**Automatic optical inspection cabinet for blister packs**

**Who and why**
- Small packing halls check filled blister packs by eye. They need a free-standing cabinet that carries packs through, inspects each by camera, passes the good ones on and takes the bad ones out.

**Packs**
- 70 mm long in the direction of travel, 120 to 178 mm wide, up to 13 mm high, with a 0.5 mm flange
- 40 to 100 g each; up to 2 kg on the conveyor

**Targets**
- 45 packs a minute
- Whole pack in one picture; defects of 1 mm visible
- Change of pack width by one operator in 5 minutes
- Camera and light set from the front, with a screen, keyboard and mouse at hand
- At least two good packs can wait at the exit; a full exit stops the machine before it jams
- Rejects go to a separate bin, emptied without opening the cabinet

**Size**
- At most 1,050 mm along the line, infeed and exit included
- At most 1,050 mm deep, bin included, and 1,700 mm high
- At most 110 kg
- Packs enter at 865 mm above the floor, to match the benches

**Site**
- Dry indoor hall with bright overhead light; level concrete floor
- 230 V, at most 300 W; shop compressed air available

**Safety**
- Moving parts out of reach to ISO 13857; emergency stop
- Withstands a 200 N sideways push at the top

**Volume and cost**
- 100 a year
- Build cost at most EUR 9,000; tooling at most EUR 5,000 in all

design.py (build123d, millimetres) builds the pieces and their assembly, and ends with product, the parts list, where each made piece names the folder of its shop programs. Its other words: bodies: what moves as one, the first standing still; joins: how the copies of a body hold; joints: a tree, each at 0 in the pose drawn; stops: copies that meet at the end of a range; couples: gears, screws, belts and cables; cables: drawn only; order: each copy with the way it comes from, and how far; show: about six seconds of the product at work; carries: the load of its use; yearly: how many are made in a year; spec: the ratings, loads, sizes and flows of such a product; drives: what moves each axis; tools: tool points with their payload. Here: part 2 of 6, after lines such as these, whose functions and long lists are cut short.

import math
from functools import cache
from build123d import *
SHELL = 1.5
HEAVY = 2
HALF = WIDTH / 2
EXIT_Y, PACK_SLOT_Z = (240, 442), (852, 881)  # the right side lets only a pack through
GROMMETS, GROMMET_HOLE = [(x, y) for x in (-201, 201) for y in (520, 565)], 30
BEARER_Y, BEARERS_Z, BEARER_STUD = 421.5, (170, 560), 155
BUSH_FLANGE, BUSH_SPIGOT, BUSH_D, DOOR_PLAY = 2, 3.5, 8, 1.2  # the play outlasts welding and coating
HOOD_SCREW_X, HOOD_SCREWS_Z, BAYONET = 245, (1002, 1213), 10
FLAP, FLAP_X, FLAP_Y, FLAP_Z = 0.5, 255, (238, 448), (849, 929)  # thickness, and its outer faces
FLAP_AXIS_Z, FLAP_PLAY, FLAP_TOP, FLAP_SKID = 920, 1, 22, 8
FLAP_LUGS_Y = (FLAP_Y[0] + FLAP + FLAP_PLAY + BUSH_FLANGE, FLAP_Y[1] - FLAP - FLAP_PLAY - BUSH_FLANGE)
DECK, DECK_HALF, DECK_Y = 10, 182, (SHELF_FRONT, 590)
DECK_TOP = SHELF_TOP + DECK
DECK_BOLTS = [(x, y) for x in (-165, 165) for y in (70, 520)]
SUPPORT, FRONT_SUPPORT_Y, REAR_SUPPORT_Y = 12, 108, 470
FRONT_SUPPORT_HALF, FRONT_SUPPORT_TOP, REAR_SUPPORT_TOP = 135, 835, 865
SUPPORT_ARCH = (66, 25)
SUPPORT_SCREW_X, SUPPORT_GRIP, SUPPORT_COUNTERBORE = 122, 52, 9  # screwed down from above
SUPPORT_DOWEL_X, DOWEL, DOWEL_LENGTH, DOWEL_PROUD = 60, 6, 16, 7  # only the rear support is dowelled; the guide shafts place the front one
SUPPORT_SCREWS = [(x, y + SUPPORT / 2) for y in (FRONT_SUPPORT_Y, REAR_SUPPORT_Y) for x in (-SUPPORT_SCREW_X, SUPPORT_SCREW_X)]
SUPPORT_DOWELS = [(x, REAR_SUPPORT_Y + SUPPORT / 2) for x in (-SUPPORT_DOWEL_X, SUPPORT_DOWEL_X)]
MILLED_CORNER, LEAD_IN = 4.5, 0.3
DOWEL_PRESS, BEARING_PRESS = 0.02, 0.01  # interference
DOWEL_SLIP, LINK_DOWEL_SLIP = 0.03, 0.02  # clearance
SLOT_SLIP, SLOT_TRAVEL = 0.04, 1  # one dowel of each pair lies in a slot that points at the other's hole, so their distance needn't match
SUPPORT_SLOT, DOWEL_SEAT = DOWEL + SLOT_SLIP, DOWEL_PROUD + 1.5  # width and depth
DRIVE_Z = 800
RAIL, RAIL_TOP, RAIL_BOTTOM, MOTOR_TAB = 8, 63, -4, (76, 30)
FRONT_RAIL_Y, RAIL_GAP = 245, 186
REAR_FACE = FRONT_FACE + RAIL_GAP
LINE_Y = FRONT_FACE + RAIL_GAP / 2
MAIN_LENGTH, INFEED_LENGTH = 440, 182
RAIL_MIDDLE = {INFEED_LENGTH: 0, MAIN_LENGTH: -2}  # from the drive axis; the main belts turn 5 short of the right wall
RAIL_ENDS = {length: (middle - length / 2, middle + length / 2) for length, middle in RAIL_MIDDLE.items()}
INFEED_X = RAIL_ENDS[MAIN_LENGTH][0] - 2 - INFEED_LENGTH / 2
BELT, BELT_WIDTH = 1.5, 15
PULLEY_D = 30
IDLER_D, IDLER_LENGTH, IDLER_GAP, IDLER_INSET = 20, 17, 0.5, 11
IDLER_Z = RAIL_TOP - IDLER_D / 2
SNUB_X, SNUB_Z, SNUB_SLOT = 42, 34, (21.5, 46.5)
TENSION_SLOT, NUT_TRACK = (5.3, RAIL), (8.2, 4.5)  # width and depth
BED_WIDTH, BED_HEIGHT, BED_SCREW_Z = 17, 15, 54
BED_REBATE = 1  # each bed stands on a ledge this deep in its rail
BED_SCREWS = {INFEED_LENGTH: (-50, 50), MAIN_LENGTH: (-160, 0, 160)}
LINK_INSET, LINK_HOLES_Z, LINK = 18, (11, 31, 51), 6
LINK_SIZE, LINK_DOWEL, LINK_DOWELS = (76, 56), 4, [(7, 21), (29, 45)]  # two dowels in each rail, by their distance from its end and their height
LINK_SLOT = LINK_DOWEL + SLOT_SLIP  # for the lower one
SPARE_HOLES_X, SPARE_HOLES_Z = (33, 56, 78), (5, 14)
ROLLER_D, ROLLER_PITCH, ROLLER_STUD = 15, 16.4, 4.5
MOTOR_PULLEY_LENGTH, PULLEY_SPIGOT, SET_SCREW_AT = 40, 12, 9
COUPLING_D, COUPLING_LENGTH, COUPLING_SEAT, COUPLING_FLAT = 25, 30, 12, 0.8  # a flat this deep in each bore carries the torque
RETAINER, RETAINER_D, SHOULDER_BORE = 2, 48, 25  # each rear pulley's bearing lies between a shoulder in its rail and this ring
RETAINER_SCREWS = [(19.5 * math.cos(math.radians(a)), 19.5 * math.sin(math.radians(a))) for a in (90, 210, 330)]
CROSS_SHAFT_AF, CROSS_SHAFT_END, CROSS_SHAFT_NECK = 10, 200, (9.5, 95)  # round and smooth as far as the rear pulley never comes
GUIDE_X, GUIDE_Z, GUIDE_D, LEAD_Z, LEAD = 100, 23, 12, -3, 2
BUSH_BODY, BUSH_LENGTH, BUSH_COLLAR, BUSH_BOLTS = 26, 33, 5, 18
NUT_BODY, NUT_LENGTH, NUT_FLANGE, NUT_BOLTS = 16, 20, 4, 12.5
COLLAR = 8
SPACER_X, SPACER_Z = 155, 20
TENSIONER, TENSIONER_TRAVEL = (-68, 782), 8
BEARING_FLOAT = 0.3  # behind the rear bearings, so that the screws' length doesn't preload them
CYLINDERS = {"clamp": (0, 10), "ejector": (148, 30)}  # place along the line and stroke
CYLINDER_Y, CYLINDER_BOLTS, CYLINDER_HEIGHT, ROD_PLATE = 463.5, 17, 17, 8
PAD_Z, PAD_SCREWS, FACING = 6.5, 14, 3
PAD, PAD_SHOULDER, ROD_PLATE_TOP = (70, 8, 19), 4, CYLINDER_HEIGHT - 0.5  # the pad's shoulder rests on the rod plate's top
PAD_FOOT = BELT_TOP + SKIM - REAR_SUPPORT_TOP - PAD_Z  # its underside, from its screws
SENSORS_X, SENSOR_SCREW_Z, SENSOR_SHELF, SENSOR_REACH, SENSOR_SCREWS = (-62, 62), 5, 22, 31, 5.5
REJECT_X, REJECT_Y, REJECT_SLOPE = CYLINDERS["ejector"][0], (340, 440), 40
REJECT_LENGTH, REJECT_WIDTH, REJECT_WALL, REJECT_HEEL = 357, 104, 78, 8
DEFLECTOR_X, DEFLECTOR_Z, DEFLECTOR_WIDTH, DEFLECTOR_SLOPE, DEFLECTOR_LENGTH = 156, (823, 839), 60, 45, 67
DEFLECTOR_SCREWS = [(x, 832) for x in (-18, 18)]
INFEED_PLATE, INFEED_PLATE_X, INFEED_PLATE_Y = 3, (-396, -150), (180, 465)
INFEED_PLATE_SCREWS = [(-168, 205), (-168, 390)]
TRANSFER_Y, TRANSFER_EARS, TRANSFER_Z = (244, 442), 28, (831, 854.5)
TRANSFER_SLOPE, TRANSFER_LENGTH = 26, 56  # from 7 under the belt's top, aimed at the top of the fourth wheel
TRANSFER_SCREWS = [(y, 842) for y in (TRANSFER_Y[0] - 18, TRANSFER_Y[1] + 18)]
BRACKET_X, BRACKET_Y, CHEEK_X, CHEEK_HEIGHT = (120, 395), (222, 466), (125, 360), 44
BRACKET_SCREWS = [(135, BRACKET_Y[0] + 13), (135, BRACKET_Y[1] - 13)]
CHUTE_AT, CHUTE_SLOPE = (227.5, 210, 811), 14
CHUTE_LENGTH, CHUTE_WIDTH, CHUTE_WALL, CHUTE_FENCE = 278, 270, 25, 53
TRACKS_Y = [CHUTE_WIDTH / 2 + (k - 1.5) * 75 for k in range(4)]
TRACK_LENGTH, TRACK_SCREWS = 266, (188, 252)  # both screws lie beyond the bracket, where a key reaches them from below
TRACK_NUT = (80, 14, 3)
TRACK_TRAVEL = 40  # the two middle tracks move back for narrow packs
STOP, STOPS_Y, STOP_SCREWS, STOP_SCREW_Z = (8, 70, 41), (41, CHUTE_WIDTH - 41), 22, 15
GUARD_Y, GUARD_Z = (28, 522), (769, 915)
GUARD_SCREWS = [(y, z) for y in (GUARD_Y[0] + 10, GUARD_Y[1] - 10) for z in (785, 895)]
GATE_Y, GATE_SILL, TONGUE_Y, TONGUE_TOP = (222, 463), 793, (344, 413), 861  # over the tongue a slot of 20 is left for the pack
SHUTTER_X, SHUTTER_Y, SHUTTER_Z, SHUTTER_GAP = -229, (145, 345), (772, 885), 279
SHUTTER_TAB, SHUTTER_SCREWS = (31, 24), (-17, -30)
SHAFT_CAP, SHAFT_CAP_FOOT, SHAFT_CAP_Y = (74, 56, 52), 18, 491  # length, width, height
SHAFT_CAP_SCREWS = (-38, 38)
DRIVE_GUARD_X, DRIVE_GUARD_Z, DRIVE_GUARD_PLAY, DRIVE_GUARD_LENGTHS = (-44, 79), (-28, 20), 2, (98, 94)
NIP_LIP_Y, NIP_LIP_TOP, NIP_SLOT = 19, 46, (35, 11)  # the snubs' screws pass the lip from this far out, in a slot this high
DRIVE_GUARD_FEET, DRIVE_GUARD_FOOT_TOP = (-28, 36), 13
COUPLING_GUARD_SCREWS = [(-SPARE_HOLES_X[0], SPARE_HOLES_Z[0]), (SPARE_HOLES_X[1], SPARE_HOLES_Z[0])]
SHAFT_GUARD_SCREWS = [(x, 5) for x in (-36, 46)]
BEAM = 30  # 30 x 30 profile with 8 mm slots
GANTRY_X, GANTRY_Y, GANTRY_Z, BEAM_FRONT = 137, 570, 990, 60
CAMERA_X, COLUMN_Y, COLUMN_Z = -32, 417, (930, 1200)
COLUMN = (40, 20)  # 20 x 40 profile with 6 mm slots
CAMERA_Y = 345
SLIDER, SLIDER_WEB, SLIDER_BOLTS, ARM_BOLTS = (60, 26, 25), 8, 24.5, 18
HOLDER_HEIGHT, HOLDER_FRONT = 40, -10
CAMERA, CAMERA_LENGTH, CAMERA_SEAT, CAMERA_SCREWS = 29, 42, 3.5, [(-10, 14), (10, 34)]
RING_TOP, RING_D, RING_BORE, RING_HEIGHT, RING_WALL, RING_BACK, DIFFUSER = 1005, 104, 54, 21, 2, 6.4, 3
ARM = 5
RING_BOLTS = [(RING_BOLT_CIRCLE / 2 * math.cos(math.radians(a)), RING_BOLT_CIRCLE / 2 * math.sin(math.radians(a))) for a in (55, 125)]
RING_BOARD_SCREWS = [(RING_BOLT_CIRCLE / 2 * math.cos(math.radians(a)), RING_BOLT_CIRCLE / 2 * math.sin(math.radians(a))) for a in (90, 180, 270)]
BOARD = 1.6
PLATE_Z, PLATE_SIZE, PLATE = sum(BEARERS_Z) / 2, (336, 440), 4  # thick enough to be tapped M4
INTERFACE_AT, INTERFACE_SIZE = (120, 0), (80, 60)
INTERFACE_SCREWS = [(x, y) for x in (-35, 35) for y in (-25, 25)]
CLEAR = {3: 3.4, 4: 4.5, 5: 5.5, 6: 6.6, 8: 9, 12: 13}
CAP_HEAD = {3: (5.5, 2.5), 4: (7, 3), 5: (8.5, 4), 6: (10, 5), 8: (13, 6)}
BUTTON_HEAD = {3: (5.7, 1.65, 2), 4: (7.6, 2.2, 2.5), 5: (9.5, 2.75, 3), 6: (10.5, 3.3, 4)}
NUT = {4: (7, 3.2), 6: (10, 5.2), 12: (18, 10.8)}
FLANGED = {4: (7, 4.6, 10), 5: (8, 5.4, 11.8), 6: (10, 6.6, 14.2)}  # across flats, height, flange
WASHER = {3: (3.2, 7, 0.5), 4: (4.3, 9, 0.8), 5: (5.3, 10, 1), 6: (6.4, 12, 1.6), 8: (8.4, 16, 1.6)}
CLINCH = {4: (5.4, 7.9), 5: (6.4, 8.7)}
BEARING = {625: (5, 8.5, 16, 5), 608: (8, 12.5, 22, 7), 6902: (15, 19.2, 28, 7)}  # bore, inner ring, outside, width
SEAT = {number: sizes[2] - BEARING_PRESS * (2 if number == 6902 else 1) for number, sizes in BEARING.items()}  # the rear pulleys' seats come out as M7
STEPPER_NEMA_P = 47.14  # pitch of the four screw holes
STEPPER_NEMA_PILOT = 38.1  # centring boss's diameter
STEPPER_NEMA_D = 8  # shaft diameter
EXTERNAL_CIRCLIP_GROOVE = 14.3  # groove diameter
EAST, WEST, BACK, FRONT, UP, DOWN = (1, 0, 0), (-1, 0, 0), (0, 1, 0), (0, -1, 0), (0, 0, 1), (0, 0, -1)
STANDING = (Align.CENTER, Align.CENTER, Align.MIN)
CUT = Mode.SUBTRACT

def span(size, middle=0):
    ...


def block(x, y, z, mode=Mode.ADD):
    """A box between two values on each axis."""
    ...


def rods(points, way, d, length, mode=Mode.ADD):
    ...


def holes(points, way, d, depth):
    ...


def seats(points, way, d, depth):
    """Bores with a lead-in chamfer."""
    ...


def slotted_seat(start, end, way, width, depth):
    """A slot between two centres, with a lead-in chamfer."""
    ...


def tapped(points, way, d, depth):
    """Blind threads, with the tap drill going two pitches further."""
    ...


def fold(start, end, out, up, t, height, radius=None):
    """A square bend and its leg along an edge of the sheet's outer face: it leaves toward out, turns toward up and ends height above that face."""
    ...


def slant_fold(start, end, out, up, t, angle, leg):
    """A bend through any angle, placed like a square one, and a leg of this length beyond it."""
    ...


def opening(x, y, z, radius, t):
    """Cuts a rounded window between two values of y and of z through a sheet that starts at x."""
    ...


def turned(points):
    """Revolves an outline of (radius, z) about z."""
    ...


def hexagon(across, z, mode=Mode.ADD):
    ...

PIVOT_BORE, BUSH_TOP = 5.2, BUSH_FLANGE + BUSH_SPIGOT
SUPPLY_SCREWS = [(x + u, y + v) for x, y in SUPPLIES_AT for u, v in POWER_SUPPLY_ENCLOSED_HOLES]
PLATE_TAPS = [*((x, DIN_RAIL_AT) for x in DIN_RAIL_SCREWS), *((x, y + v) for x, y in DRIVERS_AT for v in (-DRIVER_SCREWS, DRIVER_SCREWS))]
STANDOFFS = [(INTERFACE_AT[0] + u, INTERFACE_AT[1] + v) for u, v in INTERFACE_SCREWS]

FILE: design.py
def make_electrical_plate():
    with BuildPart() as plate:
        with BuildSketch():
            RectangleRounded(*PLATE_SIZE, 5)
        extrude(amount=-PLATE)
        holes([(x, z - PLATE_Z, 0) for x in (-BEARER_STUD, BEARER_STUD) for z in BEARERS_Z], DOWN, 7, PLATE)
        holes([(*p, 0) for p in SUPPLY_SCREWS], DOWN, CLEAR[3], PLATE)
        holes([(*p, 0) for p in PLATE_TAPS], DOWN, 4, PLATE)
        holes([(*p, 0) for p in STANDOFFS], DOWN, 4.2, PLATE)
    return plate.part


def make_interface_board():
    with BuildPart() as board:
        with BuildSketch():
            Rectangle(*INTERFACE_SIZE)
            with Locations(*INTERFACE_SCREWS):
                Circle(1.6, mode=CUT)
        extrude(amount=BOARD)
    return board.part


# Deck and conveyor


def make_deck():
    with BuildPart() as deck:
        with BuildSketch():
            with Locations((0, sum(DECK_Y) / 2)):
                RectangleRounded(2 * DECK_HALF, DECK_Y[1] - DECK_Y[0], 5)
            with Locations((GUIDE_X, DECK_Y[0])):
                RectangleRounded(64, 94, 6, mode=CUT)  # the handwheel dips into this
            with Locations((REJECT_X, sum(REJECT_Y) / 2)):
                RectangleRounded(REJECT_WIDTH, REJECT_Y[1] - REJECT_Y[0] + 4, 5, mode=CUT)
        extrude(amount=DECK)
        holes([(*p, 0) for p in DECK_BOLTS] + [(x, GANTRY_Y, 0) for x in (-GANTRY_X, GANTRY_X)], UP, CLEAR[8], DECK)
        holes([(*p, 0) for p in SUPPORT_DOWELS], UP, DOWEL - DOWEL_PRESS, DECK)
        holes([(*p, 0) for p in SUPPORT_SCREWS + INFEED_PLATE_SCREWS + BRACKET_SCREWS], UP, 5, DECK)
    return deck.part


def support(half, top, face, way, end_play=0):
    """A plate standing on the deck, its origin at the height of the drive axis; the bearings go in from the given face."""
    floor = DECK_TOP - DRIVE_Z
    with BuildSketch(Plane.XZ) as outline:
        with Locations((0, floor)):
            Rectangle(2 * half, top - DECK_TOP, align=(Align.CENTER, Align.MIN))
            RectangleRounded(SUPPORT_ARCH[0], 2 * SUPPORT_ARCH[1], MILLED_CORNER, mode=CUT)
    extrude(outline.sketch, amount=-SUPPORT)
    seats([(x, face, GUIDE_Z) for x in (-GUIDE_X, GUIDE_X)], way, GUIDE_D, SUPPORT)
    holes([(x, 0, LEAD_Z) for x in (-GUIDE_X, GUIDE_X)], BACK, 18, SUPPORT)
    seats([(x, face, LEAD_Z) for x in (-GUIDE_X, GUIDE_X)], way, SEAT[608], BEARING[608][3] + end_play)
    holes([(x, SUPPORT / 2, floor) for x in (-SUPPORT_SCREW_X, SUPPORT_SCREW_X)], UP, CLEAR[5], SUPPORT_GRIP)
    holes([(x, SUPPORT / 2, floor + SUPPORT_GRIP) for x in (-SUPPORT_SCREW_X, SUPPORT_SCREW_X)], UP, SUPPORT_COUNTERBORE, top - DECK_TOP - SUPPORT_GRIP)


def make_front_support():
    top = FRONT_SUPPORT_TOP - DRIVE_Z
    with BuildPart() as plate:
        support(FRONT_SUPPORT_HALF, FRONT_SUPPORT_TOP, SUPPORT, FRONT)
        with BuildSketch(Plane.XZ):
            with Locations((TENSIONER[0], TENSIONER[1] - DRIVE_Z)):
                SlotCenterToCenter(TENSIONER_TRAVEL, TENSION_SLOT[0], rotation=90)
        extrude(amount=-SUPPORT, mode=CUT)
        holes([(x, SUPPORT / 2, top) for x in (-GUIDE_X, GUIDE_X)], DOWN, 4, top - GUIDE_Z)
    return plate.part


SUPPORT_SLOT_CENTRES = [Vector(x, SUPPORT / 2, DECK_TOP - DRIVE_Z) for x in span(SLOT_TRAVEL, SUPPORT_DOWEL_X)]


def make_rear_support():
    dowel = (-SUPPORT_DOWEL_X, SUPPORT / 2, DECK_TOP - DRIVE_Z)
    with BuildPart() as plate:
        support(DECK_HALF, REAR_SUPPORT_TOP, 0, BACK, BEARING_FLOAT)
        seats([dowel], UP, DOWEL + DOWEL_SLIP, DOWEL_SEAT)
        holes([dowel], UP, DOWEL - 0.2, DOWEL_SEAT + 0.5)
        slotted_seat(*SUPPORT_SLOT_CENTRES, UP, SUPPORT_SLOT, DOWEL_SEAT)
        holes([(0, 0, 2)], BACK, 18, SUPPORT)  # the cross shaft passes when the rails close
        holes([(x, 0, SPACER_Z) for x in (-SPACER_X, SPACER_X)], BACK, CLEAR[6], SUPPORT)
        tapped([(x + u, SUPPORT / 2, REAR_SUPPORT_TOP - DRIVE_Z) for x, _ in CYLINDERS.values() for u in (-CYLINDER_BOLTS, CYLINDER_BOLTS)], DOWN, 3, 9)
    return plate.part


def idler_centres(length):
    """Two end idlers, then two snub idlers."""
    left, right = RAIL_ENDS[length]
    return [(left + IDLER_INSET, IDLER_Z), (right - IDLER_INSET, IDLER_Z), (-SNUB_X, SNUB_Z), (SNUB_X, SNUB_Z)]


def roller_row(length, rear):
    """Guide rollers along a rail; the main rails leave room for the pads and for a rejected part."""
    count = int(length / 2 // ROLLER_PITCH)
    gaps = [] if length == INFEED_LENGTH else [CYLINDERS[name][0] for name in (CYLINDERS if rear else ["ejector"])]
    row = [k * ROLLER_PITCH for k in range(-count, count + 1) if k * ROLLER_PITCH + ROLLER_D / 2 < RAIL_ENDS[length][1]]
    return [x for x in row if all(abs(x - gap) > (PAD[0] + ROLLER_D) / 2 for gap in gaps)]


def bed_length(length):
    return length - 2 * IDLER_INSET - IDLER_D - 4


def bed_seat(length):
    """Both ends of a rail's rebate, and the height of its ledge."""
    return *span(bed_length(length) + 1, RAIL_MIDDLE[length]), RAIL_TOP - BED_HEIGHT


def link_seats(length):
    """At a rail's linked end: both centres of the lower dowel's slot, and the upper dowel's hole."""
    linked = 1 if length == INFEED_LENGTH else -1
    slot, hole = (Vector(RAIL_MIDDLE[length] + linked * (length / 2 - x), 0, z) for x, z in LINK_DOWELS)
    return [slot + (hole - slot).normalized() * u for u in span(SLOT_TRAVEL)], hole


MOTOR_BORE = STEPPER_NEMA_PILOT + 0.1


def rail_plate(length, rear):
    """What all four rails share. The origin is on the drive axis, in the face toward the front."""
    half, middle, (tab, drop) = length / 2, RAIL_MIDDLE[length], MOTOR_TAB
    with BuildSketch(Plane.XZ) as outline:
        with Locations((middle, RAIL_BOTTOM)):
            Rectangle(length, RAIL_TOP - RAIL_BOTTOM, align=(Align.CENTER, Align.MIN))
        with Locations((0, -drop)):
            Rectangle(tab, drop, align=(Align.CENTER, Align.MIN))
        chamfer([v for v in outline.vertices() if v.Y < 0 and abs(v.X - middle) > half - 1], 3)
        chamfer(outline.vertices().group_by(Axis.Y)[0], 6)
        if length == MAIN_LENGTH:
            with Locations((-GUIDE_X, LEAD_Z), (GUIDE_X, LEAD_Z)):
                if rear:
                    Circle(7, mode=CUT)
                else:
                    RectangleRounded(40, 28, 6)
        fillet([v for v in outline.vertices() if abs(v.Y - RAIL_BOTTOM) < 0.01 and abs(v.X - middle) < (tab if rear else half - 4)], MILLED_CORNER)
    extrude(outline.sketch, amount=-RAIL)
    outer, inward = (RAIL, 1) if rear else (0, -1)
    for width, depth in (TENSION_SLOT, NUT_TRACK):
        with BuildSketch(Plane.XZ.offset(-outer)) as slots:
            with Locations(*[(side * sum(SNUB_SLOT) / 2, SNUB_Z) for side in (-1, 1)]):
                SlotCenterToCenter(SNUB_SLOT[1] - SNUB_SLOT[0], width)
        extrude(slots.sketch, amount=inward * depth, mode=CUT)
    left, right, ledge = bed_seat(length)
    with BuildSketch(Plane.XZ.offset(outer - RAIL)) as rebate:
        with Locations((middle, ledge)):
            RectangleRounded(right - left, 2 * BED_HEIGHT, MILLED_CORNER, align=(Align.CENTER, Align.MIN))
    extrude(rebate.sketch, amount=-inward * BED_REBATE, mode=CUT)
    holes([(x, 0, z) for x, z in idler_centres(length)[:2]], BACK, 5, RAIL)
    holes([(middle + x, 0, BED_SCREW_Z) for x in BED_SCREWS[length]], BACK, 3, RAIL)
    holes([(middle + side * (half - LINK_INSET), 0, z) for side in (-1, 1) for z in LINK_HOLES_Z], BACK, 4, RAIL)
    (start, end), hole = link_seats(length)
    way = FRONT if rear else BACK
    seats([(hole.X, outer, hole.Z)], way, LINK_DOWEL + LINK_DOWEL_SLIP, RAIL)
    slotted_seat(start + (0, outer, 0), end + (0, outer, 0), way, LINK_SLOT, RAIL)
    tapped([(x, RAIL / 2, RAIL_TOP) for x in roller_row(length, rear)], DOWN, 3, ROLLER_STUD + 0.75)
    if rear:
        holes([(0, 0, 0)], BACK, SHOULDER_BORE, RAIL)
        seats([(0, RAIL, 0)], FRONT, SEAT[6902], BEARING[6902][3])
        holes([(x, 0, z) for x, z in RETAINER_SCREWS], BACK, 3, RAIL)
    else:
        seats([(0, 0, 0)], BACK, MOTOR_BORE, RAIL)  # NEMA 23 face
        holes([(x, 0, z) for x in span(STEPPER_NEMA_P) for z in span(STEPPER_NEMA_P)], BACK, 5, RAIL)


def make_infeed_front_rail():
    with BuildPart() as rail:
        rail_plate(INFEED_LENGTH, rear=False)
        holes([(side * x, 0, z) for side in (-1, 1) for x in SPARE_HOLES_X for z in SPARE_HOLES_Z], BACK, 2.5, RAIL)
        holes([(x, 0, z) for x, z in COUPLING_GUARD_SCREWS], BACK, 3, RAIL)
    return rail.part


def make_infeed_rear_rail():
    with BuildPart() as rail:
        rail_plate(INFEED_LENGTH, rear=True)
        holes([(x, 0, z) for x, z in SHAFT_GUARD_SCREWS], BACK, CLEAR[4], RAIL)
    return rail.part


def make_main_front_rail():
    slant = BUSH_BOLTS * math.cos(math.radians(45))
    with BuildPart() as rail:
        rail_plate(MAIN_LENGTH, rear=False)
        for x in (-GUIDE_X, GUIDE_X):
            seats([(x, RAIL, GUIDE_Z)], FRONT, BUSH_BODY, RAIL)
            holes([(x + u, 0, GUIDE_Z) for u in (-BUSH_BOLTS, BUSH_BOLTS)], BACK, 4, RAIL)
            holes([(x + u, 0, GUIDE_Z + v) for u in (-slant, slant) for v in (-slant, slant)], BACK, 3.4, RAIL)
            holes([(x, 0, LEAD_Z)], BACK, NUT_BODY + 0.2, RAIL)
            holes([(x + u, 0, LEAD_Z) for u in (-NUT_BOLTS, NUT_BOLTS)], BACK, 3, RAIL)
        holes([(DEFLECTOR_X + x, 0, z - DRIVE_Z) for x, z in DEFLECTOR_SCREWS], BACK, 4, RAIL)
    return rail.part


def make_main_rear_rail():
    with BuildPart() as rail:
        rail_plate(MAIN_LENGTH, rear=True)
        seats([(x, 0, GUIDE_Z) for x in (-GUIDE_X, GUIDE_X)], BACK, GUIDE_D, RAIL)
        holes([(x, 0, SPACER_Z) for x in (-SPACER_X, SPACER_X)], BACK, 6, RAIL)
        holes([(x + u, 0, SENSOR_SCREW_Z) for x in SENSORS_X for u in (-SENSOR_SCREWS, SENSOR_SCREWS)], BACK, 3, RAIL)
    return rail.part


def make_bearing_retainer():
    """Holds a rear pulley's bearing against the shoulder in its rail, by the outer ring alone."""
    with BuildPart() as retainer:
        with BuildSketch():
            Circle(RETAINER_D / 2)
            Circle(SHOULDER_BORE / 2, mode=CUT)
            with Locations(*RETAINER_SCREWS):
                Circle(CLEAR[3] / 2, mode=CUT)
        extrude(amount=RETAINER)
    return retainer.part


LINK_X = (INFEED_X + INFEED_LENGTH / 2 - LINK_INSET, RAIL_ENDS[MAIN_LENGTH][0] + LINK_INSET)
LINK_SCREWS = [(u, v) for u in span(LINK_X[1] - LINK_X[0]) for v in span(LINK_HOLES_Z[2] - LINK_HOLES_Z[0])]
LINK_PINS = [(side * ((LINK_X[1] - LINK_X[0]) / 2 - LINK_INSET + x), z - LINK_HOLES_Z[1]) for side in (-1, 1) for x, z in LINK_DOWELS]


def make_link_plate():
    """Its four dowels set an infeed rail in line with its main rail and carry the overhang; the screws only clamp."""
    with BuildPart() as link:
        with BuildSketch():
            RectangleRounded(*LINK_SIZE, 4)
            with Locations(*LINK_SCREWS):
                Circle(CLEAR[4] / 2, mode=CUT)
        extrude(amount=LINK)
        holes([(*p, 0) for p in LINK_PINS], UP, LINK_DOWEL - DOWEL_PRESS, LINK)
        holes([(u, 0, 0) for u in SHUTTER_SCREWS], UP, 4, LINK)
    return link.part


def belt_bed(length):
    """The wear strip under a belt's carrying run; it stands on the rail's ledge and lies in its rebate with z = 0."""
    with BuildSketch() as outline:
        with Locations((0, RAIL_TOP - BED_SCREW_Z)):
            Rectangle(bed_length(length), BED_HEIGHT, align=(Align.CENTER, Align.MAX))
        fillet(outline.vertices().group_by(Axis.Y)[0], MILLED_CORNER)
    extrude(outline.sketch, amount=BED_WIDTH)
    holes([(x, 0, 0) for x in BED_SCREWS[length]], UP, CLEAR[3], BED_WIDTH)
    holes([(x, 0, BED_WIDTH) for x in BED_SCREWS[length]], DOWN, 6, 3)


def make_infeed_bed():
    with BuildPart() as bed:
        belt_bed(INFEED_LENGTH)
    return bed.part


def make_main_bed():
    with BuildPart() as bed:
        belt_bed(MAIN_LENGTH)
    return bed.part


IDLER_END = IDLER_GAP + IDLER_LENGTH
IDLER_SEAT = IDLER_END - 2 * BEARING[625][3]  # from the rail to the first bearing
IDLER_FLANGE = [(IDLER_D / 2 + 1, IDLER_END), (IDLER_D / 2 + 1, IDLER_END - 1)]
IDLER_TREAD = [(IDLER_D / 2, IDLER_END - 1), (IDLER_D / 2, IDLER_GAP + 0.3), (IDLER_D / 2 - 0.3, IDLER_GAP)]
IDLER_BORE = [(SEAT[625] / 2 + LEAD_IN, IDLER_END), (SEAT[625] / 2, IDLER_END - LEAD_IN), (SEAT[625] / 2, IDLER_SEAT), (7, IDLER_SEAT)]


def make_idler():
    with BuildPart() as idler:
        turned([*IDLER_FLANGE, *IDLER_TREAD, (IDLER_BORE[-1][0], IDLER_GAP), *IDLER_BORE[::-1]])
    return idler.part


IDLER_SPACER = [(3.6, IDLER_SEAT), (3.9, IDLER_SEAT - 0.3), (3.9, 5), (6.2, 5), (6.5, 4.7), (6.5, 0)]


def make_idler_spacer():
    """Its foot bridges a tension slot on 66 mm2: 60 MPa with the screw at 4 N m."""
    with BuildPart() as spacer:
        turned([(0, IDLER_SEAT), *IDLER_SPACER, (0, 0)])
        Hole(PIVOT_BORE / 2)
    return spacer.part


PULLEY_R, PULLEY_FLANGE = PULLEY_D / 2, (BELT_WIDTH + 1.5, BELT_WIDTH + 3)
COUPLING_AT, HUB_R = MOTOR_PULLEY_LENGTH - COUPLING_SEAT, PULLEY_SPIGOT / 2 - 0.01
HUB_FLAT = HUB_R - COUPLING_FLAT
MOTOR_PULLEY_HUB = [(HUB_R - 0.5, MOTOR_PULLEY_LENGTH), (HUB_R, MOTOR_PULLEY_LENGTH - 0.5), (HUB_R, COUPLING_AT), (11, COUPLING_AT), (11, PULLEY_FLANGE[1]),
                    (PULLEY_R + 1.5, PULLEY_FLANGE[1]), (PULLEY_R + 1.5, PULLEY_FLANGE[0])]
MOTOR_PULLEY_TREAD = [(PULLEY_R - 0.3, IDLER_GAP), (PULLEY_R, IDLER_GAP + 0.3), (PULLEY_R, PULLEY_FLANGE[0])]


def make_motor_pulley():
    """Sits on the motor's flat; its flatted spigot takes the cross shaft's coupling."""
    with BuildPart() as pulley:
        turned([(0, MOTOR_PULLEY_LENGTH), *MOTOR_PULLEY_HUB, *MOTOR_PULLEY_TREAD[::-1], (0, IDLER_GAP)])
        seats([(0, 0, MOTOR_PULLEY_LENGTH)], DOWN, STEPPER_NEMA_D, MOTOR_PULLEY_LENGTH)
        seats([(0, 0, IDLER_GAP)], UP, STEPPER_NEMA_D, 1)
        holes([(0, 0, SET_SCREW_AT)], BACK, 4, PULLEY_R)
        block(span(PULLEY_SPIGOT), (-HUB_FLAT, -PULLEY_SPIGOT), (COUPLING_AT, MOTOR_PULLEY_LENGTH), CUT)
    return pulley.part


JOURNAL, CIRCLIP_GROOVE, REAR_PULLEY_HEX = (BEARING[6902][0] + BEARING_PRESS) / 2, (-RAIL - 1.1, -RAIL), CROSS_SHAFT_AF + 0.1
JOURNAL_END = BEARING[6902][3] - RAIL
REAR_PULLEY = [(JOURNAL - 0.4, -12), (JOURNAL, -11.6), (JOURNAL, JOURNAL_END), (9, JOURNAL_END), (9, 0.8), (PULLEY_R, 0.8), (PULLEY_R, PULLEY_FLANGE[0]),
               *((PULLEY_R + 1.5, z) for z in PULLEY_FLANGE)]


def make_rear_pulley():
    """The hexagon cross shaft slides through it as the width changes."""
    ends = REAR_PULLEY[0][1], REAR_PULLEY[-1][1]
    with BuildPart() as pulley:
        turned([(0, ends[0]), *REAR_PULLEY, (0, ends[1])])
        with Locations((0, 0, CIRCLIP_GROOVE[0])):
            add(make_ring(EXTERNAL_CIRCLIP_GROOVE, PULLEY_D, CIRCLIP_GROOVE[1] - CIRCLIP_GROOVE[0]), mode=CUT)
        hexagon(REAR_PULLEY_HEX, ends, CUT)
    return pulley.part


SHOULDER, SPIGOT_R = COUPLING_AT + COUPLING_LENGTH, STEPPER_NEMA_D / 2 - 0.01
SPIGOT_START, NECK_R, NECK_END = SHOULDER - COUPLING_SEAT, CROSS_SHAFT_NECK[0] / 2, CROSS_SHAFT_NECK[1]
SPIGOT = [(SPIGOT_R - 0.5, SPIGOT_START), (SPIGOT_R, SPIGOT_START + 0.5), (SPIGOT_R, SHOULDER)]
NECK, CENTRE_HOLE, SPIGOT_FLAT = [(NECK_R, SHOULDER), (NECK_R, NECK_END)], 3, SPIGOT_R - COUPLING_FLAT


def make_cross_shaft():
    with BuildPart() as shaft:
        hexagon(CROSS_SHAFT_AF, (NECK_END, CROSS_SHAFT_END))
        turned([(0, SPIGOT_START + CENTRE_HOLE / 2), (CENTRE_HOLE / 2, SPIGOT_START), *SPIGOT, *NECK, (0, NECK_END)])
        block(span(STEPPER_NEMA_D), (-SPIGOT_FLAT, -STEPPER_NEMA_D), (SPIGOT_START, SHOULDER), CUT)
    return shaft.part


GUIDE_BORE, BARREL_R = GUIDE_D + 0.03, BUSH_BODY / 2 - 0.01
GUIDE_BUSH = [(BARREL_R - 1, BUSH_LENGTH), (BARREL_R, BUSH_LENGTH - 1), (BARREL_R, 0), (BUSH_BOLTS + 4, 0), (BUSH_BOLTS + 4, -BUSH_COLLAR)]
BUSH_FLATS = BUSH_BODY + 2


def make_guide_bush():
    """Its flange lies on the rail's inner face, z = 0; the barrel points through the rail to the front."""
    with BuildPart() as bush:
        turned([(0, BUSH_LENGTH), *GUIDE_BUSH, (0, -BUSH_COLLAR)])
        block(span(50), span(BUSH_FLATS), (-BUSH_COLLAR, BUSH_LENGTH), Mode.INTERSECT)
        seats([(0, 0, BUSH_LENGTH)], DOWN, GUIDE_BORE, BUSH_LENGTH + BUSH_COLLAR)
        holes([(x, 0, 0) for x in (-BUSH_BOLTS, BUSH_BOLTS)], DOWN, CLEAR[4], BUSH_COLLAR)
    return bush.part


SPACER_LENGTH = REAR_SUPPORT_Y - REAR_FACE - RAIL
RAIL_SPACER = [(8, SPACER_LENGTH), (8.5, SPACER_LENGTH - 0.5), (8.5, 0)]


def make_rail_spacer():
    with BuildPart() as spacer:
        turned([(0, SPACER_LENGTH), *RAIL_SPACER, (0, 0)])
        Hole(CLEAR[6] / 2)
    return spacer.part


def make_pad():
    """Its back lies on the cylinder's plate, z = 0, and its shoulder on that plate's top, so that it can neither sink nor tilt on its screws."""
    with BuildPart() as pad:
        block(span(PAD[0]), (PAD_FOOT, PAD_FOOT + PAD[2]), (-PAD_SHOULDER, PAD[1]))
        block(span(PAD[0]), (PAD_FOOT, ROD_PLATE_TOP - PAD_Z), (-PAD_SHOULDER, 0), CUT)
        holes([(x, 0, 0) for x in (-PAD_SCREWS, PAD_SCREWS)], UP, CLEAR[3], PAD[1])
        holes([(x, 0, PAD[1]) for x in (-PAD_SCREWS, PAD_SCREWS)], DOWN, 6, 3.5)
    return pad.part


def make_sensor_bracket():
    """Its leg lies on the rear rail's inner face, y = 0."""
    with BuildPart() as bracket:
        block(span(20), (-HEAVY, 0), (-1, SENSOR_SHELF - 2 * HEAVY))
        fold((-10, 0, SENSOR_SHELF - 2 * HEAVY), (10, 0, SENSOR_SHELF - 2 * HEAVY), UP, FRONT, HEAVY, SENSOR_REACH + 10)
        holes([(x, 0, SENSOR_SCREW_Z) for x in (-SENSOR_SCREWS, SENSOR_SCREWS)], FRONT, CLEAR[3], HEAVY)
        holes([(0, -SENSOR_REACH, SENSOR_SHELF)], DOWN, 8.2, HEAVY)
    return bracket.part


def make_reject_deflector():
    """Lies on the front rail's inner face, y = 0, and moves with it; it turns a short pack's falling end toward the duct before the pack can overturn."""
    (left, right), low = span(DEFLECTOR_WIDTH), DEFLECTOR_Z[0]
    with BuildPart() as deflector:
        block((left, right), (0, SHELL), DEFLECTOR_Z)
        slant_fold((left, 0, low), (right, 0, low), DOWN, BACK, SHELL, 90 - DEFLECTOR_SLOPE, DEFLECTOR_LENGTH)
        holes([(x, 0, z) for x, z in DEFLECTOR_SCREWS], BACK, CLEAR[4], SHELL)
    return deflector.part


def make_infeed_plate():
    length, width, _ = SHAFT_CAP
    with BuildPart() as plate:
        with BuildSketch():
            with Locations((sum(INFEED_PLATE_X) / 2, sum(INFEED_PLATE_Y) / 2)):
                RectangleRounded(INFEED_PLATE_X[1] - INFEED_PLATE_X[0], INFEED_PLATE_Y[1] - INFEED_PLATE_Y[0], 2)
            with Locations((INFEED_X, SHAFT_CAP_Y)):
                RectangleRounded(width + 2 * SHAFT_CAP_FOOT, length + 10, 2)  # under the shaft cap
            with Locations(*INFEED_PLATE_SCREWS):
                Circle(CLEAR[5] / 2, mode=CUT)
        extrude(amount=INFEED_PLATE)
        holes([(INFEED_X + x, SHAFT_CAP_Y, 0) for x in SHAFT_CAP_SCREWS], UP, 4, INFEED_PLATE)
    return plate.part


def drive_guard(way, length, wider=0):
    """A hat over the infeed's drive that reaches this way from a rail's inner face, y = 0.
    Its lip stands before the belt's in-running nips; its walls go on under the snub idlers and turn in, closing the gap under the rail."""
    sides, low, top = (DRIVE_GUARD_X[0] - wider, DRIVE_GUARD_X[1] + wider), DRIVE_GUARD_Z[0], DRIVE_GUARD_Z[1] + wider
    (left, right), (first, slot) = (sides[0] + 2 * SHELL, sides[1] - 2 * SHELL), NIP_SLOT
    to_rail, heel, near, far = -Vector(way), *(way[1] * y for y in (2 * SHELL, NIP_LIP_Y + 2 * SHELL, length))
    block((left, right), (near, far), (top - SHELL, top))
    fold((left, near, top - SHELL), (right, near, top - SHELL), to_rail, UP, SHELL, NIP_LIP_TOP - top + SHELL)
    with BuildSketch(Plane.XZ) as cutouts:
        with Locations(((first + SNUB_SLOT[1]) / 2, SNUB_Z)):
            SlotCenterToCenter(SNUB_SLOT[1] - first, slot)
        with Locations((slot / 2 - first, SNUB_Z - slot / 2)):
            RectangleRounded(SNUB_X, SNUB_Z, slot / 2, align=(Align.MAX, Align.MIN))
    extrude(cutouts.sketch, amount=length, both=True, mode=CUT)
    fillet(edges().filter_by(Axis.Y).group_by(Axis.Z)[-1], 3)
    for edge, side, toe, out in zip((left, right), sides, DRIVE_GUARD_FEET, (WEST, EAST)):
        fold((edge, near, top), (edge, far, top), out, DOWN, SHELL, top - low)
        block((side, side - out[0] * SHELL), (heel, near), (low, top - 2 * SHELL))
        fold((side, heel, low), (side, heel, DRIVE_GUARD_FOOT_TOP), to_rail, -Vector(out), SHELL, abs(side - toe))


def make_coupling_guard():
    """Follows the width, so that motor pulley and coupling are covered at every setting."""
    with BuildPart() as guard:
        drive_guard(BACK, DRIVE_GUARD_LENGTHS[0])
        holes([(x, 0, z) for x, z in COUPLING_GUARD_SCREWS], BACK, CLEAR[3], SHELL)
    return guard.part


def make_shaft_guard():
    """Covers the hexagon and the rear pulley."""
    with BuildPart() as guard:
        drive_guard(FRONT, DRIVE_GUARD_LENGTHS[1], DRIVE_GUARD_PLAY + SHELL)
        holes([(x, 0, z) for x, z in SHAFT_GUARD_SCREWS], FRONT, CLINCH[4][0], SHELL)
    return guard.part

def make_shaft_cap():
    """Covers the shaft's end, which comes out behind the rear rail as the rails close; its feet lie on z = 0."""
    length, width, height = SHAFT_CAP
    (left, right), (front, rear) = span(width - 4 * SHELL), span(length)
    with BuildPart() as cap:
        block((left, right), (front, rear), (height - SHELL, height))
        for side, way in ((1, EAST), (-1, WEST)):
            x = side * (width / 2 - 2 * SHELL)
            fold((x, front, height), (x, rear, height), way, DOWN, SHELL, height - 2 * SHELL)
            x = side * (width / 2 - SHELL)
            fold((x, front, 2 * SHELL), (x, rear, 2 * SHELL), DOWN, way, SHELL, SHAFT_CAP_FOOT + SHELL)
        holes([(x, 0, 0) for x in SHAFT_CAP_SCREWS], UP, CLEAR[4], SHELL)
        fold((left, rear, height), (right, rear, height), BACK, DOWN, SHELL, height - 2 * SHELL)
    return cap.part


def make_entry_guard():
    """Closes the left side round the rails. Its tongue stands between the belts; the shutter closes what the width's range leaves open."""
    with BuildPart() as guard:
        with BuildSketch(Plane.YZ.offset(-HALF)):
            with Locations((sum(GUARD_Y) / 2, sum(GUARD_Z) / 2)):
                RectangleRounded(GUARD_Y[1] - GUARD_Y[0], GUARD_Z[1] - GUARD_Z[0], 4)
        extrude(amount=-HEAVY)
        opening(-HALF, GATE_Y, (GATE_SILL, PACK_SLOT_Z[1]), 2, -HEAVY)
        block((-HALF - HEAVY, -HALF), TONGUE_Y, (GATE_SILL, TONGUE_TOP))
        holes([(-HALF, *p) for p in GUARD_SCREWS], WEST, CLEAR[4] + 1, HEAVY)
    return guard.part


def make_shutter():
    """Reaches under the front rail to both sides of it; its tab lies on the front link plate, so it follows the width."""
    x, face, middle = (SHUTTER_X - SHELL, SHUTTER_X), FRONT_RAIL_Y - LINK, DRIVE_Z + LINK_HOLES_Z[1]
    edge, (low, high) = face - 2 * SHELL, span(SHUTTER_TAB[1], middle)
    with BuildPart() as shutter:
        block(x, SHUTTER_Y, SHUTTER_Z)
        fillet(shutter.edges().filter_by(Axis.X), 4)
        block(x, (edge, SHUTTER_GAP), (GATE_SILL, SHUTTER_Z[1]), CUT)
        block(x, (SHUTTER_GAP, SHUTTER_Y[1]), (TONGUE_TOP, SHUTTER_Z[1]), CUT)
        fold((SHUTTER_X, edge, low), (SHUTTER_X, edge, high), BACK, WEST, SHELL, SHUTTER_TAB[0])
        holes([(sum(LINK_X) / 2 + u, face, middle) for u in SHUTTER_SCREWS], FRONT, CLEAR[4], SHELL)
    return shutter.part


def make_transfer_plate():
    """Screwed to the right wall under the exit; it carries a pack's nose from the belts over the first wheels of the chute."""
    (front, rear), (low, high) = TRANSFER_Y, TRANSFER_Z
    with BuildPart() as plate:
        with BuildSketch(Plane.YZ.offset(HALF)):
            with Locations((sum(TRANSFER_Y) / 2, low)):
                RectangleRounded(rear - front + 2 * TRANSFER_EARS, high - low - SHELL, 3, align=(Align.CENTER, Align.MIN))
                Rectangle(rear - front, high - low, align=(Align.CENTER, Align.MIN))
            with Locations(*TRANSFER_SCREWS):
                SlotCenterToCenter(2, CLEAR[4], rotation=90, mode=CUT)
        extrude(amount=SHELL)
        slant_fold((HALF, front, high), (HALF, rear, high), UP, EAST, SHELL, 90 + TRANSFER_SLOPE, TRANSFER_LENGTH)
    return plate.part


def make_exit_flap():
    """Keeps fingers from the ejector: pushed from outside it only shuts harder, its ears on those of the transfer plate. A pack lifts it with 0.05 N."""
    (front, rear), (low, high), reach = (FLAP_Y[0] + 2 * FLAP, FLAP_Y[1] - 2 * FLAP), FLAP_Z, FLAP_X - HALF - SHELL
    with BuildPart() as flap:
        block((FLAP_X - FLAP, FLAP_X), (front, rear), FLAP_Z)
        fold((FLAP_X, front, low), (FLAP_X, front, high), FRONT, WEST, FLAP, reach)
        fold((FLAP_X, rear, low), (FLAP_X, rear, high), BACK, WEST, FLAP, reach)
        fillet(flap.edges().filter_by(Axis.Y).group_by(Axis.X)[0].group_by(Axis.Z)[-1], 8)
        fold((FLAP_X, FLAP_LUGS_Y[0] + 5, high), (FLAP_X, FLAP_LUGS_Y[1] - 5, high), UP, WEST, FLAP, FLAP_TOP)
        slant_fold((FLAP_X - FLAP, TRANSFER_Y[0], low), (FLAP_X - FLAP, TRANSFER_Y[1], low), DOWN, EAST, FLAP, 90 - TRANSFER_SLOPE, FLAP_SKID)
        holes([(HOOD_SCREW_X, FLAP_Y[0], FLAP_AXIS_Z)], BACK, BUSH_D + 0.2, FLAP_Y[1] - FLAP_Y[0])
    return flap.part


def make_chute_bracket():
    """Lies on the deck and on the sill of the side opening; its two cheeks run from the screws out under the chute."""
    (x0, x1), front, rear = CHEEK_X, BRACKET_Y[0] + 2 * HEAVY, BRACKET_Y[1] - 2 * HEAVY
    with BuildPart() as bracket:
        block(BRACKET_X, (front, rear), (0, HEAVY))
        fold((x0, front, 0), (x1, front, 0), FRONT, UP, HEAVY, CHEEK_HEIGHT)
        fold((x0, rear, 0), (x1, rear, 0), BACK, UP, HEAVY, CHEEK_HEIGHT)
        with Locations(Location((CHUTE_AT[0], LINE_Y, CHUTE_AT[2] - DECK_TOP), (0, CHUTE_SLOPE, 0))):
            Box(2 * CHUTE_LENGTH, 2 * CHUTE_WIDTH, 60, align=STANDING, mode=CUT)
        with BuildSketch():
            with Locations(*BRACKET_SCREWS):
                SlotCenterToCenter(10, CLEAR[5])
            with Locations((REJECT_X, sum(REJECT_Y) / 2)):
                RectangleRounded(REJECT_WIDTH, REJECT_Y[1] - REJECT_Y[0] + 4, 5)
        extrude(amount=HEAVY, mode=CUT)
    return bracket.part


def make_chute():
    front, rear, end = 2 * HEAVY, CHUTE_WIDTH - 2 * HEAVY, CHUTE_LENGTH - 2 * HEAVY
    with BuildPart() as chute:
        block((0, end), (front, rear), (0, HEAVY))
        fold((0, front, 0), (end, front, 0), FRONT, UP, HEAVY, CHUTE_WALL)
        fold((0, rear, 0), (end, rear, 0), BACK, UP, HEAVY, CHUTE_FENCE)
        fold((end, front, 0), (end, rear, 0), EAST, UP, HEAVY, CHUTE_WALL)
        holes([(x, y, 0) for x in TRACK_SCREWS for y in TRACKS_Y[::3]], UP, CLEAR[4], HEAVY)
        with BuildSketch():
            with Locations(*[(x, y + TRACK_TRAVEL / 2) for x in TRACK_SCREWS for y in TRACKS_Y[1:3]]):
                SlotCenterToCenter(TRACK_TRAVEL, CLEAR[4], rotation=90)
        extrude(amount=HEAVY, mode=CUT)
        spare = STOPS_Y[0] + 4 * STOP_SCREWS  # for the front stop with narrow packs
        holes([(CHUTE_LENGTH, y + v, STOP_SCREW_Z) for y in (*STOPS_Y, spare) for v in (-STOP_SCREWS, STOP_SCREWS)], WEST, CLEAR[4], HEAVY)
    return chute.part


def make_track_nut():
    """A bar in a track's channel that takes both its screws, so that it can neither turn nor drop while the track is moved."""
    with BuildPart() as nut:
        with BuildSketch():
            with Locations((sum(TRACK_SCREWS) / 2, 0)):
                RectangleRounded(*TRACK_NUT[:2], 2)
        extrude(amount=TRACK_NUT[2])
        holes([(x, 0, 0) for x in TRACK_SCREWS], UP, 4, TRACK_NUT[2])
    return nut.part


def make_chute_stop():
    """Its back lies on the chute's end wall, z = 0; y is up from the screws."""
    thick, wide, tall = STOP
    with BuildPart() as stop:
        with BuildSketch():
            with Locations((0, tall / 2 + 2 * HEAVY - STOP_SCREW_Z)):
                RectangleRounded(wide, tall, 5)
        extrude(amount=thick)
        holes([(x, 0, 0) for x in (-STOP_SCREWS, STOP_SCREWS)], UP, 4, thick)
    return stop.part


# Gantry and optics


def t_slot(face, opening, lip, half, knee, floor):
    """The outline of a profile's slot, open toward +y."""
    right = [(opening / 2, face), (opening / 2, face - lip), (half, face - lip), (half, knee), (half - knee + floor, floor)]
    return [(-x, y) for x, y in right] + right[::-1]


BEAM_LIP, BEAM_HOLE, COLUMN_LIP, COLUMN_SLOT_DEPTH = 2.1, 8.5, 1.6, 6


@cache
def beam_section():
    with BuildSketch() as section:
        RectangleRounded(BEAM, BEAM, 2)
        with PolarLocations(0, 4):
            Polygon(*t_slot(BEAM / 2, 8.2, BEAM_LIP, 8.25, 10.5, 6), align=None, mode=CUT)
        Circle(6.8 / 2, mode=CUT)
    return section.sketch


@cache
def column_section():
    slot, cell = t_slot(COLUMN[1] / 2, 6.2, COLUMN_LIP, 5.5, 6.6, COLUMN[1] / 2 - COLUMN_SLOT_DEPTH), COLUMN[0] / 4
    void = [(2.7, -8.2), (2.7, -6.1), (6, -2.8), (6, 2.8), (2.7, 6.1), (2.7, 8.2)]
    with BuildSketch() as section:
        RectangleRounded(*COLUMN, 1.5)
        with Locations(*[Location((side * cell, 0), turn) for side in (-1, 1) for turn in (0, 180, -90 * side)]):
            Polygon(*slot, align=None, mode=CUT)
        Polygon(*void, *[(-x, -y) for x, y in void], align=None, mode=CUT)
        with Locations((-cell, 0), (cell, 0)):
            Circle(2.1, mode=CUT)
    return section.sketch


def make_gantry_post():
    length = GANTRY_Z - DECK_TOP
    with BuildPart() as post:
        extrude(beam_section(), amount=length)
        holes([(0, 0, 0)], UP, 8, 20)
        holes([(0, 0, length)], DOWN, 8, 20)
    return post.part


def make_side_beam():
    """Runs along z from its rear end."""
    with BuildPart() as beam:
        extrude(beam_section(), amount=GANTRY_Y + BEAM / 2 - BEAM_FRONT)
        holes([(0, -BEAM / 2, BEAM / 2)], BACK, BEAM_HOLE, BEAM)
    return beam.part


def make_cross_beam():
    with BuildPart() as beam:
        extrude(beam_section(), amount=GANTRY_X + BEAM / 2, both=True)
        holes([(0, -BEAM / 2, z) for z in (-GANTRY_X, GANTRY_X)], BACK, CLEAR[6], BEAM)
        holes([(-BEAM / 2, 0, CAMERA_X + z) for z in span(COLUMN[0] / 2)], EAST, CLEAR[5], BEAM)
    return beam.part


def make_column():
    with BuildPart() as column:
        extrude(column_section(), amount=COLUMN_Z[1] - COLUMN_Z[0])
    return column.part


SLIDER_FRONT = -COLUMN[1] / 2 - SLIDER_WEB
SLIDER_CHANNEL = -COLUMN[0] / 2 - 0.2, COLUMN[0] / 2
SLIDER_PIN = -0.5  # knob and guide screw run close behind the front lips of the side slots


def make_slider():
    """Straddles the column, whose middle is its z axis. The knob draws its right cheek against the column."""
    wide, deep, tall = SLIDER
    with BuildPart() as slider:
        block(span(wide), (SLIDER_FRONT, SLIDER_FRONT + deep), (0, tall))
        block(SLIDER_CHANNEL, span(COLUMN[1]), (0, tall), CUT)
        holes([(-wide / 2, SLIDER_PIN, tall / 2)], EAST, 5, wide)
        tapped([(x, SLIDER_FRONT, tall / 2) for x in (-SLIDER_BOLTS, SLIDER_BOLTS)], BACK, 4, 9)
        tapped([(x, SLIDER_FRONT + SLIDER_WEB / 2, tall) for x in (-ARM_BOLTS, ARM_BOLTS)], DOWN, 4, 8.5)
    return slider.part


HOLDER_BACK, HOLDER_CHANNEL = COLUMN_Y + SLIDER_FRONT - CAMERA_Y, CAMERA + 0.2
HOLDER_GRIP, CAMERA_GRIP = 28, 13  # metal under the screws' heads


def make_camera_holder():
    """Its z axis is the optical axis."""
    with BuildPart() as holder:
        block(span(SLIDER[0]), (HOLDER_FRONT, HOLDER_BACK), (0, HOLDER_HEIGHT))
        block(span(HOLDER_CHANNEL), span(CAMERA), (0, HOLDER_HEIGHT), CUT)
        bolts = [(x, HOLDER_FRONT, SLIDER[2] / 2) for x in (-SLIDER_BOLTS, SLIDER_BOLTS)]
        holes(bolts, BACK, CLEAR[4], HOLDER_BACK - HOLDER_FRONT)
        holes(bolts, BACK, 7.5, HOLDER_BACK - HOLDER_FRONT - HOLDER_GRIP)
        screws = [(x, HOLDER_BACK, z) for x, z in CAMERA_SCREWS]
        holes(screws, FRONT, CLEAR[3], HOLDER_BACK - CAMERA / 2)
        holes(screws, FRONT, 6, HOLDER_BACK - CAMERA / 2 - CAMERA_GRIP)
    return holder.part


ARM_SCREWS = [*RING_BOLTS, *((x, HOLDER_BACK + SLIDER_WEB / 2) for x in (-ARM_BOLTS, ARM_BOLTS))]


def make_light_arm():
    with BuildPart() as arm:
        with BuildSketch():
            with Locations((0, HOLDER_BACK + SLIDER_WEB - 0.3)):
                RectangleRounded(SLIDER[0], 37, 3, align=(Align.CENTER, Align.MAX))
            Circle(RING_BORE / 2 + 2, mode=CUT)
            with Locations(*ARM_SCREWS):
                Circle(CLEAR[4] / 2, mode=CUT)
        extrude(amount=ARM)
    return arm.part


RING_LEAD, RING_LEAD_Z = 6, -13


def make_ring_housing():
    """Its back is z = 0; the channel for the board opens downward."""
    outer, inner = RING_D / 2, RING_BORE / 2
    with BuildPart() as housing:
        turned([(inner, 0), (outer, 0), (outer, -RING_HEIGHT), (outer - RING_WALL, -RING_HEIGHT), (outer - RING_WALL, -RING_BACK), (inner + RING_WALL, -RING_BACK), (inner + RING_WALL, -RING_HEIGHT), (inner, -RING_HEIGHT)])
        holes([(*p, 0) for p in RING_BOLTS], DOWN, 4, RING_BACK)
        holes([(*p, 0) for p in RING_BOARD_SCREWS], DOWN, 3, RING_BACK)
        holes([(outer + 1, 0, RING_LEAD_Z)], WEST, RING_LEAD, RING_WALL + 2)
    return housing.part


def make_diffuser():
    with BuildPart() as diffuser:
        with BuildSketch():
            Circle(RING_D / 2)
            Circle(RING_BORE / 2, mode=CUT)
            with Locations(*RING_BOARD_SCREWS):
                Circle(CLEAR[3] / 2, mode=CUT)
        extrude(amount=DIFFUSER)
    return diffuser.part


RING_BOARD_RADII = (RING_BORE / 2 + RING_WALL + 0.5, RING_D / 2 - RING_WALL - 0.5)


def make_ring_board():
    with BuildPart() as board:
        with BuildSketch():
            Circle(RING_BOARD_RADII[1])
            Circle(RING_BOARD_RADII[0], mode=CUT)
            with Locations(*RING_BOARD_SCREWS):
                Circle(1.6, mode=CUT)
        extrude(amount=BOARD)
    return board.part


# Standard parts


def shank(d, length):
    turned([(0, 0), (d / 2, 0), (d / 2, 0.12 * d - length), (0.38 * d, -length), (0, -length)])


@cache
def make_cap_screw(d, length):
    head, key = CAP_HEAD[d]
    with BuildPart() as screw:
        shank(d, length)
        Cylinder(head / 2, d, align=STANDING)
        hexagon(key, (0.45 * d, d), CUT)
    return screw.part


@cache
def make_button_screw(d, length):
    head, height, key = BUTTON_HEAD[d]
    with BuildPart() as screw:
        shank(d, length)
        with BuildSketch(Plane.XZ):
            with BuildLine():
                Polyline((0.22 * head, height), (0, height), (0, 0), (head / 2, 0), (head / 2, 0.15 * height))
                ThreePointArc((head / 2, 0.15 * height), (0.39 * head, 0.68 * height), (0.22 * head, height))
            make_face()
        revolve(axis=Axis.Z)
        hexagon(key, (0.35 * height, height), CUT)
    return screw.part


@cache
def make_set_screw(d, length):
    with BuildPart() as screw:
        shank(d, length)
        hexagon(d / 2, (-0.5 * d, 0), CUT)
    return screw.part


@cache
def make_nut(d, across=None, height=None):
    with BuildPart() as nut:
        hexagon(across or NUT[d][0], (0, height or NUT[d][1]))
        Hole(d / 2)
    return nut.part


@cache
def make_ring(bore, outside, height):
    """Washers, collars and bearing rings."""
    with BuildPart() as ring:
        Cylinder(outside / 2, height, align=STANDING)
        Hole(bore / 2)
    return ring.part


def make_washer(d):
    return make_ring(*WASHER[d])


def make_inner_ring(number):
    bore, inner, _, width = BEARING[number]
    with BuildPart() as ring:
        add(make_ring(bore, inner, width))
        chamfer(ring.edges().filter_by(GeomType.CIRCLE).group_by(SortBy.RADIUS)[0], 0.3)
    return ring.part


def make_outer_ring(number):
    _, inner, outside, width = BEARING[number]
    with BuildPart() as ring:
        add(make_ring(inner + 0.1, outside, width))
        chamfer(ring.edges().filter_by(GeomType.CIRCLE).group_by(SortBy.RADIUS)[-1], 0.3)
    return ring.part


@cache
def make_clinch_nut(d):
    neck, body = CLINCH[d]
    with BuildPart() as nut:
        turned([(d / 2, -0.9), (neck / 2, -0.9), (neck / 2, 0), (body / 2, 0), (body / 2, 2), (d / 2, 2)])
    return nut.part


def flanged_hexagon(d):
    across, height, flange = FLANGED[d]
    hexagon(across, (0, height))
    turned([(0, 0), (flange / 2, 0), (flange / 2, 0.2 * d), (0.48 * across, 0.35 * d), (0, 0.35 * d)])


def make_flange_nut(d):
    with BuildPart() as nut:
        flanged_hexagon(d)
        Hole(d / 2)
    return nut.part


def make_flange_bolt(d, length):
    with BuildPart() as bolt:
        shank(d, length)
        flanged_hexagon(d)
    return bolt.part


LUG, LUG_LENGTH, LUG_BARREL = 0.8, 17, 4.3


def make_earth_lug():
    with BuildPart() as lug:
        add(make_ring(4.3, 8, LUG))
        block((3, 8), span(3), (0, LUG))
        rods([(7, 0, LUG_BARREL / 2)], EAST, LUG_BARREL, LUG_LENGTH - 7)
    return lug.part


def make_dowel(d, length):
    with BuildPart() as dowel:
        Cylinder(d / 2, length, align=STANDING)
        chamfer(dowel.edges().filter_by(GeomType.CIRCLE), 0.4)
    return dowel.part


def make_square_nut():
    with BuildPart() as nut:
        Box(8, 8, 4, align=STANDING)
        Hole(2.5)
    return nut.part


def make_clinch_stud():
    with BuildPart() as stud:
        turned([(0, 0), (3, 0), (3, 15.4), (2.4, 16), (0, 16)])
    return stud.part


@cache
def make_hammer_nut(d):
    length, width, thick, bevel, neck = {5: (10, 5.8, 3.1, 1, 1.3), 6: (16, 7.8, 4.2, 1.8, 1.6)}[d]
    with BuildPart() as nut:
        block(span(width), span(length), (-thick, 0))
        chamfer(nut.edges().filter_by(Axis.X).group_by(Axis.Z)[0], bevel)
        Box(width, width, neck, align=STANDING)
        Hole(d / 2)
    return nut.part


def make_snap_bushing():
    r = GROMMET_HOLE / 2 - 0.05
    with BuildPart() as bushing:
        turned([(12.5, 1.6), (17, 1.6), (17, 0), (r, 0), (r, -HEAVY - 0.05), (r + 0.5, -HEAVY - 0.05), (r - 0.5, -10), (13.5, -10), (12.5, 0)])
        with Locations((0, 0, -10)), PolarLocations(0, 3):
            Box(GROMMET_HOLE + 2, 1.5, 9, align=STANDING, mode=CUT)
    return bushing.part


def make_stop_collar():
    with BuildPart() as collar:
        add(make_ring(10, 18, COLLAR))
        holes([(0, 0, COLLAR / 2)], BACK, 4, 9)
    return collar.part


def make_mains_plug():
    with BuildPart() as plug:
        turned([(0, 0), (18.4, 0), (18.4, 17.5), (19.5, 17.5), (19.5, 21.5), (10, 38), (5, 62), (0, 62)])
        rods([(x, 0, 0) for x in span(19)], DOWN, 4.8, 19)  # CEE 7/7
    return plug.part


def make_gland():
    with BuildPart() as gland:
        hexagon(19, (0, 3.5))
        turned([(0, -8), (8, -8), (8, 0), (7.6, 0), (7.6, 5.5), (10.6, 5.5), (10.6, 19), (7.6, 25), (0, 25)])
        Hole(3.7)
    return gland.part


def make_air_inlet():
    with BuildPart() as union:
        hexagon(17, (0, 5))
        turned([(0, -20), (7, -20), (7, 0), (5.5, 0), (5.5, 8), (0, 8)])
        Hole(3)
    return union.part
